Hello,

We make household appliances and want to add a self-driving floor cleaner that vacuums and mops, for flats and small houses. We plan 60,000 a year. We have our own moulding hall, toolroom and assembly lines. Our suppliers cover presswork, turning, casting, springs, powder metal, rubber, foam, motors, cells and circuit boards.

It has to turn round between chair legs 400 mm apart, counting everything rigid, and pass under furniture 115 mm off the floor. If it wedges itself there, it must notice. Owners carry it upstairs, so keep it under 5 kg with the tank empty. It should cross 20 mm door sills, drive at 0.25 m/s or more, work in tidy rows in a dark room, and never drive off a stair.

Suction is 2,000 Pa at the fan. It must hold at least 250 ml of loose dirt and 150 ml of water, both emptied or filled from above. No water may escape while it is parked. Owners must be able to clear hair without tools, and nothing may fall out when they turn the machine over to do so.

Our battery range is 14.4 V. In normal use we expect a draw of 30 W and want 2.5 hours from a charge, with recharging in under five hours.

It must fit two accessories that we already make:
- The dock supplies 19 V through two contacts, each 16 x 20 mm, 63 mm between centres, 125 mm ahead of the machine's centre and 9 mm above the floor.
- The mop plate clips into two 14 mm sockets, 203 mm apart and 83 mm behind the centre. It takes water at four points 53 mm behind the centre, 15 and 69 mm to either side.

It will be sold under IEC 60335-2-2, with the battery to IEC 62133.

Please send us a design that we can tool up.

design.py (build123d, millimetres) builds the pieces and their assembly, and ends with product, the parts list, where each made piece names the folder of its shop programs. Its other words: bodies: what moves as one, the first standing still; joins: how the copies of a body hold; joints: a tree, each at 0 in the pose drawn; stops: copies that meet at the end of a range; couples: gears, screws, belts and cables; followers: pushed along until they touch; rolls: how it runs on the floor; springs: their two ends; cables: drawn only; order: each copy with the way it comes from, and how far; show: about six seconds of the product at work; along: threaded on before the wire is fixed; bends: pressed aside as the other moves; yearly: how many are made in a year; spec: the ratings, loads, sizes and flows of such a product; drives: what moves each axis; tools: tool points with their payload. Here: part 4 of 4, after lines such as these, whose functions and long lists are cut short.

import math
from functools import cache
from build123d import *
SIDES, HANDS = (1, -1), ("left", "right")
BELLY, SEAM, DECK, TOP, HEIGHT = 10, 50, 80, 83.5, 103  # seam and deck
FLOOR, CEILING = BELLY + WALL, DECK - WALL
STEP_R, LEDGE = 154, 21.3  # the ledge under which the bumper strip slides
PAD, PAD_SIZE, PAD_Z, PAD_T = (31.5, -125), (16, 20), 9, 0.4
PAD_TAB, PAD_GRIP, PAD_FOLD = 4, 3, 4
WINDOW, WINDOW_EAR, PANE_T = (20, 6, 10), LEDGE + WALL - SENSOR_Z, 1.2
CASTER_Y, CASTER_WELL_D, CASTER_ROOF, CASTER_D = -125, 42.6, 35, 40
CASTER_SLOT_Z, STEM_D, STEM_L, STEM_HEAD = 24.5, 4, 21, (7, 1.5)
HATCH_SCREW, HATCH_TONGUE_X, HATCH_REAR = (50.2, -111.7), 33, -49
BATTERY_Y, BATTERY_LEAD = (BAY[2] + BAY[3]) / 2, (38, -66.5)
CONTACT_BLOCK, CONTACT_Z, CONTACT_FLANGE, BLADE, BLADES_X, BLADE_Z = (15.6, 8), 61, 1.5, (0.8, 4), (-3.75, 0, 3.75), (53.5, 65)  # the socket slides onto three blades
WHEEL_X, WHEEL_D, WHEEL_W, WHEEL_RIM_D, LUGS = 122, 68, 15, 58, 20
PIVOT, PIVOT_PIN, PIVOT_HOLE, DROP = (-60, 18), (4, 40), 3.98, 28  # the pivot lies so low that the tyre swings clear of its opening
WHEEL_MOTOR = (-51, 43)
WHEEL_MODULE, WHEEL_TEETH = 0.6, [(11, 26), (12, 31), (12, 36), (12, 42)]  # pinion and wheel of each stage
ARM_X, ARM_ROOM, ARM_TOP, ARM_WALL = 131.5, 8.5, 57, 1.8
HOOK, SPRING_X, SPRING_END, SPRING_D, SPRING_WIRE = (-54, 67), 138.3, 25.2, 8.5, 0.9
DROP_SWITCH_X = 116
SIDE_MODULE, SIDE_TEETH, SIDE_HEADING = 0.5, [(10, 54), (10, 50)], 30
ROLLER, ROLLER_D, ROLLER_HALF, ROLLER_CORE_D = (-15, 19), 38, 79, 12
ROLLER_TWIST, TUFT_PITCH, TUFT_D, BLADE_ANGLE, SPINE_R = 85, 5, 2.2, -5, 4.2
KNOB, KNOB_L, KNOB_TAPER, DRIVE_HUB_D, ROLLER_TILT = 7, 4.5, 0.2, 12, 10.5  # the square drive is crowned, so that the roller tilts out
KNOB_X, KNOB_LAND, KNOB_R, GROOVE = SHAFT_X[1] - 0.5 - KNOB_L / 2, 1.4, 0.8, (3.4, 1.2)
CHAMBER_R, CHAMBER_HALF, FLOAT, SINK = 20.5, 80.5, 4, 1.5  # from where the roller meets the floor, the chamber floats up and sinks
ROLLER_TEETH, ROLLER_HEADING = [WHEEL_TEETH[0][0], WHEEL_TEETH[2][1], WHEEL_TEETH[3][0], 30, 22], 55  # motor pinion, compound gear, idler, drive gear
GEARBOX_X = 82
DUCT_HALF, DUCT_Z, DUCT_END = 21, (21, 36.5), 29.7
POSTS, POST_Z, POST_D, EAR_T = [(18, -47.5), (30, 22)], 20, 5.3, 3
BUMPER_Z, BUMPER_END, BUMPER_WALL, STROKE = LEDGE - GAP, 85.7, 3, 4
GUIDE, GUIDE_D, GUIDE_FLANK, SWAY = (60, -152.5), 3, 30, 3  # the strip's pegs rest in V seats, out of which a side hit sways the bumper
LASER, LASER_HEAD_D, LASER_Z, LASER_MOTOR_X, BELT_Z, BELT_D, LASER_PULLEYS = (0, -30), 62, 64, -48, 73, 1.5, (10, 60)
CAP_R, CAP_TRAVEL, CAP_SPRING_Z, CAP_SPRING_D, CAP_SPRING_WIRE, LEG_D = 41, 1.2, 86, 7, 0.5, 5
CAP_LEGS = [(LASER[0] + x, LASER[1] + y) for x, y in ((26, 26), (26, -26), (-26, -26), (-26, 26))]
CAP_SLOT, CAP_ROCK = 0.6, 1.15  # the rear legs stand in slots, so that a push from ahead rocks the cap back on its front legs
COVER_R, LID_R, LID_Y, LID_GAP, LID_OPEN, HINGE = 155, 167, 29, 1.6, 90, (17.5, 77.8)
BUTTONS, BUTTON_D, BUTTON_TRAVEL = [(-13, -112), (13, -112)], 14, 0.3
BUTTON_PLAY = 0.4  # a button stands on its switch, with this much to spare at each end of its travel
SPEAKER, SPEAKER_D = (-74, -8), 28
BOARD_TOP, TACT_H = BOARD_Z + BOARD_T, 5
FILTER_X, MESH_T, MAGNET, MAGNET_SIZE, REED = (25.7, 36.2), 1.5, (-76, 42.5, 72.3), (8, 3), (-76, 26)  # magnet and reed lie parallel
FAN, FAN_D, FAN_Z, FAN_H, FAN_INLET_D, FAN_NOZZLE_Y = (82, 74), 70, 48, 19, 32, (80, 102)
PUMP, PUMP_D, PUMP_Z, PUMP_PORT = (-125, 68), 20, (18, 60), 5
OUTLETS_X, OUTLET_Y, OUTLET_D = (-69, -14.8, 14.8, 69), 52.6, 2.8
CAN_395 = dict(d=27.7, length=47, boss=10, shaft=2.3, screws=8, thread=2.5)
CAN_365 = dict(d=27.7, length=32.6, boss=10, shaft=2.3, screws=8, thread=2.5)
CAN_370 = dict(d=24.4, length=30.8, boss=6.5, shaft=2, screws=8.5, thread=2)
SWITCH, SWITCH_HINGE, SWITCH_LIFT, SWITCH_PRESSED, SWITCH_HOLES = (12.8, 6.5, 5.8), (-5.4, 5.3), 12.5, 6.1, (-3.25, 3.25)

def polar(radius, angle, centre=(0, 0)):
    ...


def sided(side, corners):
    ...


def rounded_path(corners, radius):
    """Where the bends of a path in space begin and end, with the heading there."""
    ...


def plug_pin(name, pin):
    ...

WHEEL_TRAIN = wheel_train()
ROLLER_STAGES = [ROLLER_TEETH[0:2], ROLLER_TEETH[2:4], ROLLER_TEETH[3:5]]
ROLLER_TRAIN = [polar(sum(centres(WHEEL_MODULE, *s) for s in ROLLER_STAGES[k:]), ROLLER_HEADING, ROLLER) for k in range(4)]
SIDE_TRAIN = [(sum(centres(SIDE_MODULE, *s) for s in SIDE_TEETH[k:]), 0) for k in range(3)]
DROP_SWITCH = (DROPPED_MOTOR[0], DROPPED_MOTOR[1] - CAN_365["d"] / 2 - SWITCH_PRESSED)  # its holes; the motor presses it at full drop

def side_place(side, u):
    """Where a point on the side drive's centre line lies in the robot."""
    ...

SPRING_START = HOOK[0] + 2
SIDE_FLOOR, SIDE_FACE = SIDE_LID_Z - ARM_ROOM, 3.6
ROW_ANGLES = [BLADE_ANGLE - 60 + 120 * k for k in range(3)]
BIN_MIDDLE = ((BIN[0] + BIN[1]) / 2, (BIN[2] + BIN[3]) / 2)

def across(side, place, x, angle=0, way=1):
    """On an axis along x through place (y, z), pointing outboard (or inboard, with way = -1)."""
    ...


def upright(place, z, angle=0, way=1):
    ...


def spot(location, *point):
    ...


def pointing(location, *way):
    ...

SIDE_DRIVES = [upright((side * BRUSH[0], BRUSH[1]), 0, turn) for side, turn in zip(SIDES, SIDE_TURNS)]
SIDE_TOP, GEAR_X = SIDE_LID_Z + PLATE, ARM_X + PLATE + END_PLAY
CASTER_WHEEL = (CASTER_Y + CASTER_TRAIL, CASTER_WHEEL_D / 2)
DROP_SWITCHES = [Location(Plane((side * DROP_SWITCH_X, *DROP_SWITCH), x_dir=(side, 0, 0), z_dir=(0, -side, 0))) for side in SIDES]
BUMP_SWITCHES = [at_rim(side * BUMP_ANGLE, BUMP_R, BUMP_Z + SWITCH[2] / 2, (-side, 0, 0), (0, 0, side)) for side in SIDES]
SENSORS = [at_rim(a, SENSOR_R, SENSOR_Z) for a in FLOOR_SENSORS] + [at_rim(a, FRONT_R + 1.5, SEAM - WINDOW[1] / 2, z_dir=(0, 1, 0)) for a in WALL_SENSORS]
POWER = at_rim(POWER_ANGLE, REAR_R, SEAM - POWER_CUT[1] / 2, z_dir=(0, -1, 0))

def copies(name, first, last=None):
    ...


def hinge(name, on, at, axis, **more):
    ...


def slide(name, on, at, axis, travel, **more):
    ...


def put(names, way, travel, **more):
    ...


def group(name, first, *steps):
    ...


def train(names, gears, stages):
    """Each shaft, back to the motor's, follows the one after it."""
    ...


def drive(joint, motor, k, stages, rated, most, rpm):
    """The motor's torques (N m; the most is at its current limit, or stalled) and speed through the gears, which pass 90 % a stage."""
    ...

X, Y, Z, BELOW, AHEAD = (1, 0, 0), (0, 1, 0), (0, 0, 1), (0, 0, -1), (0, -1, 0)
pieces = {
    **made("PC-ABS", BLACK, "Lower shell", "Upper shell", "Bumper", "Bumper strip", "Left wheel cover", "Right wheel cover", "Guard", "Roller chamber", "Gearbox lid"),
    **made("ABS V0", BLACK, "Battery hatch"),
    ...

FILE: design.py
bodies = {
    "frame": ["Lower shell-1"],
    "bumper": ["Bumper-1", "Bumper glazing-1", "Bumper strip-1", *copies("Strip screw", 1, 4)],
    "caster swivel": ["Caster fork-1", "Caster axle-1"], "caster roller": ["Caster roller-1"],
    "chamber": ["Roller chamber-1", "Gearbox lid-1", "Roller motor-1", "Bearing block-1", "Guard-1", "Scraper lip-1", "Scraper strip-1", "Duct gasket-1", "Drive bush-1", "Felt seal-1", *copies("Gear pin", 9, 10),
                *copies("Roller bearing outer ring", 1, 2), *copies("Gearbox screw", 1, 3), *copies("Scraper screw", 1, 4), *copies("Motor screw", 5, 6)],
    "roller": ["Roller shaft-1", "Drive knob-1", "Roller body-1", "Drive gear-1", *copies("Tuft row", 1, 3), *copies("Roller bearing inner ring", 1, 2)],
    "roller idler": ["Idler-1"], "roller gear": ["Third gear-3"], "roller motor": ["Roller motor shaft-1", "Roller pinion-1"],
    "fan": ["Impeller-1"], "laser": ["Laser head-1"], "laser motor": ["Laser pulley-1"],
    "cap": ["Turret cap-1", *copies("Cap screw", 1, 4), *copies("Cap washer", 1, 4)], "front cap switch": ["Cap plunger-1"], "rear cap switch": ["Cap plunger-2"],
    "lid": ["Lid-1", *copies("Lid magnet", 3, 4)], "bin": ["Dust bin-1", "Bin lid-1", "Bin seal-1", "Mesh frame-1", "Filter-1", "Filter gasket-1", "Magnet-1"], "tank": ["Tank-1", "Tank top-1", "Tank plug-1", "Tank valve-1"],
    "main switch": ["Rocker-1"],
}
ROLLER_SHAFTS = ["roller motor", "roller gear", "roller idler", "roller"]
joints = [
    slide("bumper", "frame", (0, GUIDE[1], LEDGE), Y, STROKE),  # off its seats it also sways sideways, which trips the near switch after 2.5 mm
    hinge("caster swivel", "frame", (0, CASTER_Y, CASTER_SLOT_Z + 5), Z), hinge("caster roller", "caster swivel", (0, *CASTER_WHEEL), X),
    slide("chamber", "frame", (0, ROLLER[0], POST_Z), Z, FLOAT, range=[-SINK, FLOAT], lifted=True, holds_by="load"),  # its weight presses bristles, blades and lip on the floor
    *[hinge(name, "chamber", (GEARBOX_X + 6, *place), X) for name, place in zip(ROLLER_SHAFTS, ROLLER_TRAIN)],
    hinge("fan", "frame", (*FAN, FAN_Z + 20), Z), hinge("laser", "frame", (*LASER, BELT_Z), Z), hinge("laser motor", "frame", (LASER[0] + LASER_MOTOR_X, LASER[1], BELT_Z), Z),
    slide("cap", "frame", (0, CAP_LEGS[1][1] - 3.5, CEILING), BELOW, CAP_TRAVEL, type="turn-slide", about=[-1, 0, 0], range={"slide": [0, CAP_TRAVEL], "turn": [0, CAP_ROCK]}),  # it rocks on its front washers
    *[slide(f"{end} cap switch", "frame", (*p, LASER_Z + 7), BELOW, CAP_TRAVEL + 0.1) for end, p in zip(("front", "rear"), CAP_LEGS[1::2])],
    hinge("lid", "frame", (0, *HINGE), X, range=[0, LID_OPEN], holds_by="hand"),  # a hand swings it; shut, its magnets hold it; open, it rests on its stop 3 degrees past centre
    slide("bin", "frame", (*BIN_MIDDLE, SEAM), Z, 70, comes_out=True, after={"lid": LID_OPEN}, holds_by="hand"),  # bin and tank are lifted out; the shut lid keeps them in
    slide("tank", "frame", (0, 135, SEAM), Z, 60, comes_out=True, after={"lid": LID_OPEN}, holds_by="hand"),
    hinge("main switch", "frame", spot(POWER, 0, 0, 0.5), pointing(POWER, 0, 1, 0), range=[0, 9], holds_by=["Main switch-1", "Rocker-1"]),
]
stops = [{"joint": joint, "at": at, "between": pair} for joint, at, pair in (
    ("bumper", 0, ["Bumper strip-1", "Lower shell-1"]), ("bumper", STROKE, ["Bumper-1", "Upper shell-1"]),
    ("chamber", -SINK, ["Roller chamber-1", "Lower shell-1"]), ("chamber", FLOAT, ["Roller chamber-1", "Post washer-1"]),
    ("cap.slide", 0, ["Cap washer-1", "Upper shell-1"]), ("cap.slide", CAP_TRAVEL, ["Turret cap-1", "Upper shell-1"]), ("cap.turn", CAP_ROCK, ["Turret cap-1", "Upper shell-1"]),
    ("lid", 0, ["Lid-1", "Upper shell-1"]), ("lid", LID_OPEN, ["Lid-1", "Top cover-1"]), ("bin", 0, ["Dust bin-1", "Lower shell-1"]), ("tank", 0, ["Tank-1", "Lower shell-1"]))]
couples = [*train(ROLLER_SHAFTS, ["Roller pinion-1", "Third gear-3", "Idler-1", "Drive gear-1"], ROLLER_STAGES),
           {"follows": "laser motor", "drive": "laser", "between": ["Laser pulley-1", "Laser head-1"], "belt": "Laser belt-1"}]
followers = [{"joint": f"{end} cap switch", "between": [f"Cap plunger-{k}", f"Cap screw-{2 * k}"], "toward": -1} for k, end in enumerate(("front", "rear"), 1)]
springs = [{"copy": f"Cap spring-{k}", "from": ["frame", [*p, DECK]], "to": ["cap", [*p, CAP_SPRING_Z]]} for k, p in enumerate(CAP_LEGS[::2], 1)]
drives = [drive("roller", "Roller motor", 1, ROLLER_STAGES, 0.01, 0.03, 9000),
          {"joint": "fan", "by": ["Fan housing-1", "Impeller-1"], "rated": 0.01, "peak": 0.02, "speed": 6 * 16000},
          {"joint": "laser", "by": ["Laser base-1", "Laser pulley-1"], "rated": 0.003, "peak": 0.015, "speed": 6 * 300}]
joins = [[a, b, how] for how, b, names in (
    ("stake", "Lower shell-1", copies("Charging pad", 1, 2)),
    ("press", "Lower shell-1", ["Caster stem-1"]), ("press", "Pump sleeve-1", ["Lower shell-1", "Pump-1"]),
    ("glue", "Lower shell-1", [*copies("Sensor window", 1, 5), "Hose elbow-1"]), ("weld", "Lower shell-1", ["Channel cover-1"]),
    ("glue", "Upper shell-1", ["Top cover-1", "Speaker-1", "Reed switch-1"]), ("weld", "Bumper-1", ["Bumper glazing-1"]),
    ("glue", "Battery hatch-1", copies("Battery pad", 1, 2)), ("solder", "Main board-1", copies("Tact switch", 1, 2)), ("glue", "Laser base-1", copies("Cap switch", 1, 2)),
    ("glue", "Upper shell-1", copies("Lid magnet", 1, 2)), ("glue", "Lid-1", copies("Lid magnet", 3, 4)), ("press", "Roller chamber-1", ["Drive bush-1"]),
    ("glue", "Fan duct-1", ["Outlet gasket-1", "Fan gasket-1"]), ("press", "Caster fork-1", ["Caster axle-1"]),
    ("glue", "Roller chamber-1", ["Duct gasket-1"]), ("snap", "Roller chamber-1", ["Guard-1"]),
    ("press", "Roller motor shaft-1", ["Roller pinion-1"]), ("press", "Gearbox lid-1", ["Roller bearing outer ring-1"]), ("press", "Bearing block-1", ["Roller bearing outer ring-2"]),
    ("press", "Drive gear-1", ["Roller bearing inner ring-1"]), ("press", "Roller shaft-1", ["Roller bearing inner ring-2"]),
    ("glue", "Roller body-1", copies("Tuft row", 1, 3)), ("press", "Suction hose-1", ["Hose elbow-1", "Pump-1"]), ("press", "Delivery hose-1", ["Pump-1", "Channel cover-1"]),
    ("snap", "Dust bin-1", ["Bin lid-1"]), ("glue", "Filter-1", ["Filter gasket-1"]), ("glue", "Bin lid-1", ["Magnet-1", "Bin seal-1"]),
    ("weld", "Tank-1", ["Tank top-1"]), ("press", "Tank-1", ["Tank valve-1"]), ("press", "Tank top-1", ["Tank plug-1"])) for a in names]
joins += [["Roller body-1", "Roller shaft-1", "overmould"], ["Drive knob-1", "Roller shaft-1", "overmould"], *[[f"Infrared sensor-{k}", f"Sensor window-{k}", "glue"] for k in range(1, 6)]]
side_drives, wheel_modules = [], []

for k, (side, hand) in enumerate(zip(SIDES, HANDS), 1):
    case, lid, cover = (f"{hand.title()} {name}-1" for name in ("arm case", "arm lid", "wheel cover"))
    pins, screws, motor_screws = copies("Gear pin", 3 * k - 2, 3 * k), copies("Arm screw", 3 * k - 2, 3 * k), copies("Motor screw", 2 * k - 1, 2 * k)
    inner, outer = ([f"{name} bearing {ring} ring-{k}" for name in ("Wheel", "Gear")] for ring in ("inner", "outer"))
    bundles, out, inward = copies("Bristle bundle", 3 * k - 2, 3 * k), (side, 0, 0), (-side, 0, 0)
    arm, shafts = f"{hand} arm", [f"{hand} {name}" for name in ("wheel motor", "first gear", "second gear", "third gear", "wheel")]
    gears = [f"{name}-{k}" for name in ("Motor pinion", "First gear", "Second gear", "Third gear", "Output gear")]
    side_shafts, side_gears = [f"{hand} {name}" for name in ("brush motor", "brush gear", "brush")], [f"{name}-{k}" for name in ("Side pinion", "Side gear", "Side output gear")]
    bodies |= {arm: [case, lid, f"Wheel motor-{k}", *pins, *screws, *motor_screws, *outer], **{name: [gear] for name, gear in zip(shafts + side_shafts, gears + side_gears)},
               f"{hand} drop switch": [f"Switch lever-{k}"], f"{hand} bumper switch": [f"Switch lever-{k + 2}"], f"button {k}": [f"Button-{k}"], f"tact {k}": [f"Tact plunger-{k}"]}
    bodies[shafts[0]] += [f"Wheel motor shaft-{k}"]
    bodies[shafts[-1]] += [f"Wheel hub-{k}", f"Tyre-{k}", f"Wheel screw-{k}", *inner]
    bodies[side_shafts[0]] += [f"Side motor shaft-{k}"]
    bodies[side_shafts[-1]] += [f"Brush hub-{k}", *bundles]
    joints += [hinge(arm, "frame", (side * WHEEL_X, *PIVOT), (-1, 0, 0), range=[0, DROP], lifted=True, holds_by="load"),
               *[hinge(name, arm, (side * ARM_X, *place), X) for name, place in zip(shafts, WHEEL_TRAIN)],
               *[hinge(name, "frame", (*side_place(side, u), SIDE_FLOOR), Z) for name, (u, _) in zip(side_shafts, SIDE_TRAIN)],
               *[hinge(f"{hand} {name} switch", "frame", spot(place, *SWITCH_HINGE, 0), pointing(place, 0, 0, -1), range=[0, 10.5]) for name, place in (("drop", DROP_SWITCHES[k - 1]), ("bumper", BUMP_SWITCHES[k - 1]))],
               slide(f"button {k}", "frame", (*BUTTONS[k - 1], CEILING), BELOW, BUTTON_TRAVEL, range=[-BUTTON_PLAY, BUTTON_TRAVEL], holds_by="hand"),
               slide(f"tact {k}", "frame", (*BUTTONS[k - 1], BOARD_TOP + 2), BELOW, BUTTON_TRAVEL)]
    stops += [{"joint": arm, "at": 0, "between": [case, "Lower shell-1"]}, {"joint": arm, "at": DROP, "between": [case, cover]},
              {"joint": f"button {k}", "at": -BUTTON_PLAY, "between": [f"Button-{k}", "Top cover-1"]}, {"joint": f"button {k}", "at": BUTTON_TRAVEL, "between": [f"Button-{k}", f"Tact plunger-{k}"]}]
    couples += train(shafts, gears, WHEEL_TEETH) + train(side_shafts, side_gears, SIDE_TEETH)
    followers += [{"joint": f"{hand} drop switch", "between": [f"Switch lever-{k}", f"Wheel motor-{k}"], "toward": -1},
                  {"joint": f"{hand} bumper switch", "between": [f"Switch lever-{k + 2}", "Bumper-1"], "toward": -1},
                  {"joint": f"tact {k}", "between": [f"Tact plunger-{k}", f"Button-{k}"], "toward": -1}]
    springs += [{"copy": f"Suspension spring-{k}", "from": [arm, [side * SPRING_X, SPRING_START, HOOK[1]]], "to": ["frame", [side * SPRING_X, SPRING_END, HOOK[1]]]}]
    drives += [drive(shafts[-1], "Wheel motor", k, WHEEL_TEETH, 0.007, 0.0156, 5400), drive(side_shafts[-1], "Side motor", k, SIDE_TEETH, 0.002, 0.012, 4500)]
    joins += [[a, b, "press"] for a, b in (*[(name, case) for name in outer], *[(name, gears[-1]) for name in inner], (gears[0], f"Wheel motor shaft-{k}"), (f"Pivot pin-{k}", cover),
                                           (side_gears[0], f"Side motor shaft-{k}"), (f"Brush hub-{k}", side_gears[-1]))]
    joins += [[f"Microswitch-{k}", cover, "glue"], [f"Tyre-{k}", f"Wheel hub-{k}", "overmould"], *[[f"Brush hub-{k}", name, "overmould"] for name in bundles]]
    side_drives += [
        group(f"{hand} side drive", f"Side case-{k}", put(f"Gear pin-{k + 6}", Z, 20), put(side_gears[2], Z, 30), put(side_gears[1], Z, 20),
              group(f"{hand} side motor", f"Side lid-{k}", put([f"Side motor-{k}", f"Side motor shaft-{k}"], Z, 15), put(copies("Side motor screw", 2 * k - 1, 2 * k), BELOW, 15), put(side_gears[0], BELOW, 15)),
              put(f"@{hand} side motor", Z, 20)),
        put(f"@{hand} side drive", Z, 70), put(copies("Side drive screw", 2 * k - 1, 2 * k), Z, 60)]
    wheel_modules += [
        group(f"{hand} wheel module", cover, put([f"Microswitch-{k}", f"Switch lever-{k}"], Z, 20),
              group(arm, case, put([inner[0], outer[0]], inward, 35), put([inner[1], outer[1]], out, 20), put([f"Wheel motor-{k}", f"Wheel motor shaft-{k}"], inward, 35), put(motor_screws, out, 20),
                    put(pins, out, 20), put(gears[0], out, 15), put([gears[1], gears[3]], out, 20), put(gears[2], out, 20), put(gears[4], out, 35), put(lid, out, 15), put(screws, out, 15),
                    group(f"{hand} wheel", f"Wheel hub-{k}", put(f"Tyre-{k}", inward, 20)), put(f"@{hand} wheel", inward, 45), put(f"Wheel screw-{k}", inward, 30)),
              put(f"@{arm}", Z, 45), put(f"Pivot pin-{k}", inward, 60)),
        put(f"@{hand} wheel module", BELOW, 80), put(copies("Cover screw", 3 * k - 2, 3 * k), BELOW, 30), put(f"Suspension spring-{k}", Z, 20)]

order = [
    {"put": ["Lower shell-1"]}, put(copies("Charging pad", 1, 2), BELOW, 20), put("Channel cover-1", Z, 70),
    group("pump", "Pump-1", put("Pump sleeve-1", BELOW, 15)), put("@pump", Z, 70), put(["Contact block-1", *copies("Contact blade", 1, 3)], Z, 30), put(copies("Contact screw", 1, 2), Z, 25),
    group("feed", "Hose elbow-1", put("Suction hose-1", (-1, 0, 0), 15)), put("@feed", Z, 70), put("Delivery hose-1", Z, 65),
    *side_drives,
    *[step for k, place in enumerate(SENSORS, 1) for step in (group(f"sensor {k}", f"Sensor window-{k}", put(f"Infrared sensor-{k}", pointing(place, 0, 0, 1), 15)), put(f"@sensor {k}", Z, 65))],
    put(["Left leaf spring-1", "Right leaf spring-1"], Z, 50), put(copies("Leaf screw", 1, 2), Z, 50),
    *[put([f"Microswitch-{k}", f"Switch lever-{k}"], Z, 45) for k in (3, 4)], put(["Main switch-1", "Rocker-1"], Z, 40),
    group("chamber", "Roller chamber-1", put(["Roller motor-1", "Roller motor shaft-1"], (-1, 0, 0), 170), put(copies("Motor screw", 5, 6), X, 20), put(copies("Gear pin", 9, 10), X, 20),
          put("Felt seal-1", X, 20), put("Drive bush-1", X, 20), put("Roller pinion-1", X, 15), put("Third gear-3", X, 20), put("Idler-1", X, 15), put("Drive gear-1", X, 25),
          group("gearbox lid", "Gearbox lid-1", put(["Roller bearing inner ring-1", "Roller bearing outer ring-1"], (-1, 0, 0), 10)), put("@gearbox lid", X, 15),
          put(copies("Gearbox screw", 1, 3), X, 15), put("Duct gasket-1", Y, 10)),
    put("@chamber", Z, 85), put(copies("Post washer", 1, 4), Z, 60), put(copies("Post screw", 1, 4), Z, 65),
    *wheel_modules,
    group("fan duct", "Fan duct-1", put("Outlet gasket-1", (-1, 0, 0), 10), put("Fan gasket-1", Z, 10)), put("@fan duct", Z, 60),
    put(["Fan housing-1", "Impeller-1"], Z, 40), put(copies("Fan screw", 1, 3), Z, 55),
    group("caster", "Caster fork-1", put("Caster stem-1", BELOW, 45)), put("@caster", BELOW, 55),  # a punch reaches the stem's head through the roller's slot
    group("caster roller", "Caster roller-1", put("Caster axle-1", X, 30)), put("@caster roller", BELOW, 25),
    put("Battery-1", BELOW, 60), group("hatch", "Battery hatch-1", put(copies("Battery pad", 1, 2), Z, 10)),
    put("@hatch", BELOW, 25, turn={"at": [0, HATCH_REAR, BELLY], "axis": X, "angle": 30}), put(copies("Hatch screw", 1, 2), BELOW, 25),
    group("board", "Main board-1", *[put([f"Tact switch-{k}", f"Tact plunger-{k}"], Z, 10) for k in (1, 2)]), put("@board", Z, 30), put(copies("Board screw", 1, 4), Z, 30),
    group("top", "Upper shell-1", put(["Speaker-1", "Reed switch-1"], BELOW, 65), put(copies("Lid magnet", 1, 2), Z, 10), put(copies("Cap spring", 1, 2), Z, 15), put("Turret cap-1", Z, 20),
          put(copies("Cap washer", 1, 4), BELOW, 60), put(copies("Cap screw", 1, 4), BELOW, 70),
          group("laser", ["Laser base-1", "Laser head-1", "Laser pulley-1", "Laser belt-1"], *[put([f"Cap switch-{k}", f"Cap plunger-{k}"], Z, 40) for k in (1, 2)]),
          put("@laser", BELOW, 85), put(copies("Laser screw", 1, 4), BELOW, 60)),
    put("@top", Z, 70), put(copies("Shell screw", 1, 8), BELOW, 55),  # the top's leads are plugged in while it is held 100 above its place
    group("bin", "Dust bin-1", group("filter", "Filter-1", put("Filter gasket-1", X, 10)), put("@filter", Z, 65), put("Mesh frame-1", Z, 65),
          group("bin lid", "Bin lid-1", put("Magnet-1", BELOW, 15), put("Bin seal-1", BELOW, 15)), put("@bin lid", Z, 20)), put("@bin", Z, 90),
    group("tank", "Tank-1", put("Tank valve-1", BELOW, 10), put("Tank top-1", Z, 15), put("Tank plug-1", Z, 10)), put("@tank", Z, 80),
    put(copies("Button", 1, 2), Z, 40), group("lid", "Lid-1", put(copies("Lid magnet", 3, 4), BELOW, 10)), put("@lid", Z, 35), put("Top cover-1", Z, 35),
    group("bumper", "Bumper-1", put("Bumper glazing-1", AHEAD, 90)), put("@bumper", AHEAD, 170), put("Bumper strip-1", BELOW, 25), put(copies("Strip screw", 1, 4), BELOW, 30),
    group("roller", "Roller shaft-1", put("Drive knob-1", X, 10), put("Roller body-1", (-1, 0, 0), 180),
          *[put(f"Tuft row-{k}", (0, *polar(1, angle + ROLLER_TWIST / 2 - 90)), 40) for k, angle in enumerate(ROW_ANGLES, 1)],
          group("bearing block", "Bearing block-1", put(["Roller bearing inner ring-2", "Roller bearing outer ring-2"], (-1, 0, 0), 10)), put("@bearing block", (-1, 0, 0), 15)),
    {"put": ["@roller"], "turn": {"at": [KNOB_X, *ROLLER], "axis": Y, "angle": -ROLLER_TILT}, "path": [[-7, 0, 0], [0, 0, -45]]},  # as its owner changes it
    group("guard", "Guard-1", put("Scraper lip-1", BELOW, 10), put("Scraper strip-1", BELOW, 10), put(copies("Scraper screw", 1, 4), BELOW, 12)), put("@guard", BELOW, 35),
    *[step for k in (1, 2) for step in (group(f"brush {k}", copies("Bristle bundle", 3 * k - 2, 3 * k), put(f"Brush hub-{k}", Z, 20)), put(f"@brush {k}", BELOW, 20))],
]


def cable(plug, pin, d, colour, corners, end, way, stub=5, level=73, body="frame", free=0):
    """A lead that rises from a pin of its socket, follows the corners, and comes to its end against this way. Its last free corners move with the body."""
    start = plug_pin(plug, pin)
    marks = rounded_path([(*start, BOARD_TOP), (*start, level), *corners, Vector(end) + Vector(way) * stub, end], 3.1 * d)
    on = ["frame"] * (len(marks) - 2 * free - 3) + [body] * (2 * free + 3)
    return {"d": d, "finish": f"{colour} rubber", "through": [[name, [round(v, 2) for v in point], [round(v, 3) for v in heading]] for name, (point, heading) in zip(on, marks)]}


def leads(plug, d, corners, ends, way, pins=(0, 1), **more):
    """A red and a black lead side by side, and with a third end a grey ribbon for the signals, drawn as one core"""
    return [cable(plug, pin, d, colour, [Vector(c) + Vector(1, 1, -1) * (0.8 * d * (k - (len(ends) - 1) / 2)) for c in corners], end, way, **more)
            for k, (pin, colour, end) in enumerate(zip(pins, ("red", "black", "grey"), ends))]


def sensor_leads(plug, place, corners, **more):
    return leads(plug, 0.8, corners, [spot(place, x, 0, WINDOW[2] - 1) for x in (-2, 2, 0)], pointing(place, 0, 0, 1), (0, 2, 1), **more)


def tags(place, can):
    return [spot(place, x * can["d"] / 3, 0, -can["length"] - 3.5) for x in SIDES]


# Rails: the battery gives 14.4 V, 3.5 A at full suction, through its blades, a 5 A fuse and the main switch. A step-down converter makes 5 V (3 A) of it, and a
# regulator 3.3 V (1 A). The dock's 19 V comes in at the pads to a BQ24610 charger, which needs no processor: it wakes a flat pack, charges with 1.5 A to 16.8 V,
# watches the pack's thermistor and ends the charge. It feeds the battery's side of the main switch; the pack has its own protection.
# Wheel motors, 1.2 A stalled: a DRV8871 bridge each, which limits them to 0.8 A for the gears' sake; their Hall encoders run on 3.3 V to the processor's timers; two leads and a four-core ribbon each.
# Roller motor, 3.5 A stalled, and side motors, 0.4 A: a low-side MOSFET with a freewheeling diode and a shunt each, by which the roller is cut at 2 A and a side brush at 0.2 A; two leads each.
# Fan, 2 A: its own driver, with speed input and output; four cores. Laser: 5 V, data, and its motor on a MOSFET; five cores. Pump: 5 V, a MOSFET.
# Five infrared sensors: switched lamp, signal and ground, read with the lamp on and off. Speaker: a class D amplifier. Drop, bumper, cap and reed switches: inputs with pull-ups; the cap's two lie in parallel.
# The leads of laser, cap, speaker and reed switch lie in loops, which reach their sockets with the upper shell lifted by 100.
# There are no brakes and no stop button: the main switch cuts everything, and the drop switches stop the drives when the robot is lifted.
cables = [
    *[cable("battery", pin, 1.8, colour, [], (BATTERY_LEAD[0] + x, BATTERY_LEAD[1], BLADE_Z[1]), Z, 73 - BLADE_Z[1]) for pin, colour, x in zip((0.5, 2, 3.5), ("red", "white", "black"), BLADES_X)],
    *leads("main switch", 1.8, [(-62, -68, 73), (-71, -36, 69), (-102, -12, 66), (-102, 47, 58), (-118, 50, 48)], [spot(POWER, x, 0, -16) for x in (-3.5, 3.5)], pointing(POWER, 0, 0, -1), (0.5, 2.5), stub=6, level=74),
    cable("pads", 1, 1.3, "red", [(13, -152.5, 73), (14, -152.5, 48)], (PAD[0], PAD[1] - 8, PAD_Z + PAD_GRIP + PAD_T), Z, 18),
    cable("pads", 0, 1.3, "black", [(11, -152.5, 73), (11, -151.5, 42), (-18, -147, 42)], (-PAD[0], PAD[1] - 8, PAD_Z + PAD_GRIP + PAD_T), Z, 26),
    *leads("fan", 1.3, [(30, -85, 74), (58, -68, 74), (66, -36, 72), (101.5, -14, 72), (101.5, 30, 70)], [(*polar(21.1, a, FAN), FAN_Z + 22) for a in (-81, -76, -71)], (*polar(1, -76), 0),
           (0, 1, 2.5), stub=10, level=74),
    *leads("roller", 1.4, [(16, -85, 71), (50, -72, 70), (50, -58, 65), (42, -30, 54), (26, -9, 53)], tags(across(1, ROLLER_TRAIN[0], GEARBOX_X, ROLLER_HEADING + 90), CAN_395), (-1, 0, 0),
             stub=5.5, level=72, body="chamber", free=1),
    *leads("laser", 1.1, [(-5, -135, 73), (4, -135, 73)], [(plug_pin("laser", pin)[0], LASER[1] - 36.5, LASER_Z + 4) for pin in (0, 1, 3)], Z, (0, 1, 3)),
    *leads("cap", 0.9, [(26, -130, 73), (35, -130, 73), (35, -70, 73)], [(CAP_LEGS[1][0] + 3, CAP_LEGS[1][1] + y, LASER_Z + 5.5) for y in (-1.5, 1.5)], X),
    *leads("cap", 0.9, [(20, -92, 75), (-40, -90, 75), (-56, -60, 74), (-66, -42, 72), (-56, -12, 70)], [(CAP_LEGS[3][0] - 3, CAP_LEGS[3][1] + y, LASER_Z + 5.5) for y in (-1.5, 1.5)], (-1, 0, 0), level=75),
    *leads("speaker", 0.9, [(-22, -105, 73), (-36, -105, 73), (-58, -62, 71), (-69, -42, 67)], [(SPEAKER[0] + x, SPEAKER[1] - 9, CEILING - 3.7) for x in (-2, 2)], BELOW),
    *leads("reed", 0.9, [(-28, -101, 72), (-40, -101, 72), (-60, -62, 68), (-70, -40, 64), (-76, 10, 66)], [(REED[0] + x, REED[1], CEILING - 4.5) for x in (-5, 5)], BELOW, level=72),
    *leads("pump", 1.1, [(-42, -72, 70), (-62, -64, 65), (-72, -38, 61), (-103, -10, 60), (-104, 46, 54)], [(PUMP[0] + PUMP_D / 2 + 1, PUMP[1] + y, 34) for y in (-2, 2)], X, level=71),
    *sensor_leads("nose floor", SENSORS[0], [(-13, -153, 73), (-14, -153, 42)], stub=8), *sensor_leads("front wall", SENSORS[3], [(0, -151.8, 73)], stub=3.4),
    *sensor_leads("right wall", SENSORS[4], [(-60, -127, 74), (-74, -127, 74), (-96, -112, 70)], stub=9, level=74)]
for k, (side, hand) in enumerate(zip(SIDES, HANDS)):
    inward, socket = (-side, 0, 0), [spot(across(side, WHEEL_MOTOR, ARM_X, side * 90), side * x, 8.5, -CAN_365["length"] - 5) for x in (3.5, 1.5, -2)]
    cables += [
        *leads(f"{hand} wheel", 1.2, sided(side, [(70, -88, 74), (86, -76, 60)]), socket, inward, (0, 1, 3.5), stub=9.5, level=74, body=f"{hand} arm"),
        *leads(f"{hand} drop", 0.9, sided(side, [(66, -98, 72), (80, -86, 64), (86, -66, 32), (87, -46, 24)]),
                 [(side * (DROP_SWITCH_X + x), DROP_SWITCH[0] + y, DROP_SWITCH[1] - 2.3) for x, y in ((-5.3, -0.4), (0, 1.1))], inward, stub=17, level=72),
        *sensor_leads(f"{hand} floor", SENSORS[k + 1], sided(side, [(72, -100, 74), (104, -96, 64)]), stub=14, level=74),
        *leads(f"{hand} brush", 1.1, [], tags(SIDE_DRIVES[k] * upright(SIDE_TRAIN[0], SIDE_TOP, 90, -1), CAN_370), Z, stub=3.6, level=73.7),
        *leads(f"{hand} bumper", 0.9, sided(side, [(66, -126, 71), (86, -128, 70)]), [spot(BUMP_SWITCHES[k], x, -3, 0) for x in (0, -5)], pointing(BUMP_SWITCHES[k], 0, -1, 0), level=71)]


def working(seconds, left, right):
    """The roller sweeps rearward, up the scraper and into the duct."""
    turns = {"left brush": -360, "right brush": 360, "roller": 540, "fan": -1080, "laser": 360}
    return {"move": {"left wheel": left, "right wheel": right, **{name: rate * seconds for name, rate in turns.items()}}, "seconds": 1.5, "steady": True}


product = {
    "name": "Robot vacuum and mop", "yearly": 60000, "pieces": pieces, "bodies": bodies, "joins": joins, "joints": joints, "stops": stops, "couples": couples, "followers": followers,
    "springs": springs, "bends": [["Left leaf spring-1", "Bumper-1"], ["Right leaf spring-1", "Bumper-1"], ["Duct gasket-1", "Dust bin-1"]], "drives": drives, "cables": cables, "order": order,
    "rolls": {"along": AHEAD, "wheels": [["left wheel", "Tyre-1"], ["right wheel", "Tyre-2"], ["caster roller", "Caster roller-1"]], "driven_by": "left wheel"},
    "tools": [{"on": "Tank-1", "at": [0, 135, SEAM], "payload_kg": 0.2}],
    "show": [working(1.5, 300, 300), {"move": {"bumper": STROKE}, "seconds": 0.3}, {"move": {"bumper": 0}, "seconds": 0.3}, working(3, 100, 100),
             {"move": {"lid": LID_OPEN}, "seconds": 0.8}, {"move": {"bin": 60}, "seconds": 0.7}, {"move": {"bin": 0}, "seconds": 0.6}, {"move": {"lid": 0}, "seconds": 0.6},
             {"move": {"left arm": DROP, "right arm": DROP}, "seconds": 0.5}, {"move": {"left arm": 0, "right arm": 0}, "seconds": 0.5}],
    "spec": {"grams": 4200, "size": [None, None, HEIGHT], "volts": 14.4, "watts": 30, "run_hours": 2.5,
             "flows": [{"of": "water", "bar": 0.1, "in": [0, 135, 40], "out": [OUTLETS_X[2], OUTLET_Y, BELLY + 0.5], "bore": 1},
                       {"of": "air", "bar": 0.02, "in": [0, DUCT_END - 10, sum(DUCT_Z) / 2], "out": [FAN[0] + 37, sum(FAN_NOZZLE_Y) / 2, FAN_Z + 9]}]},
}
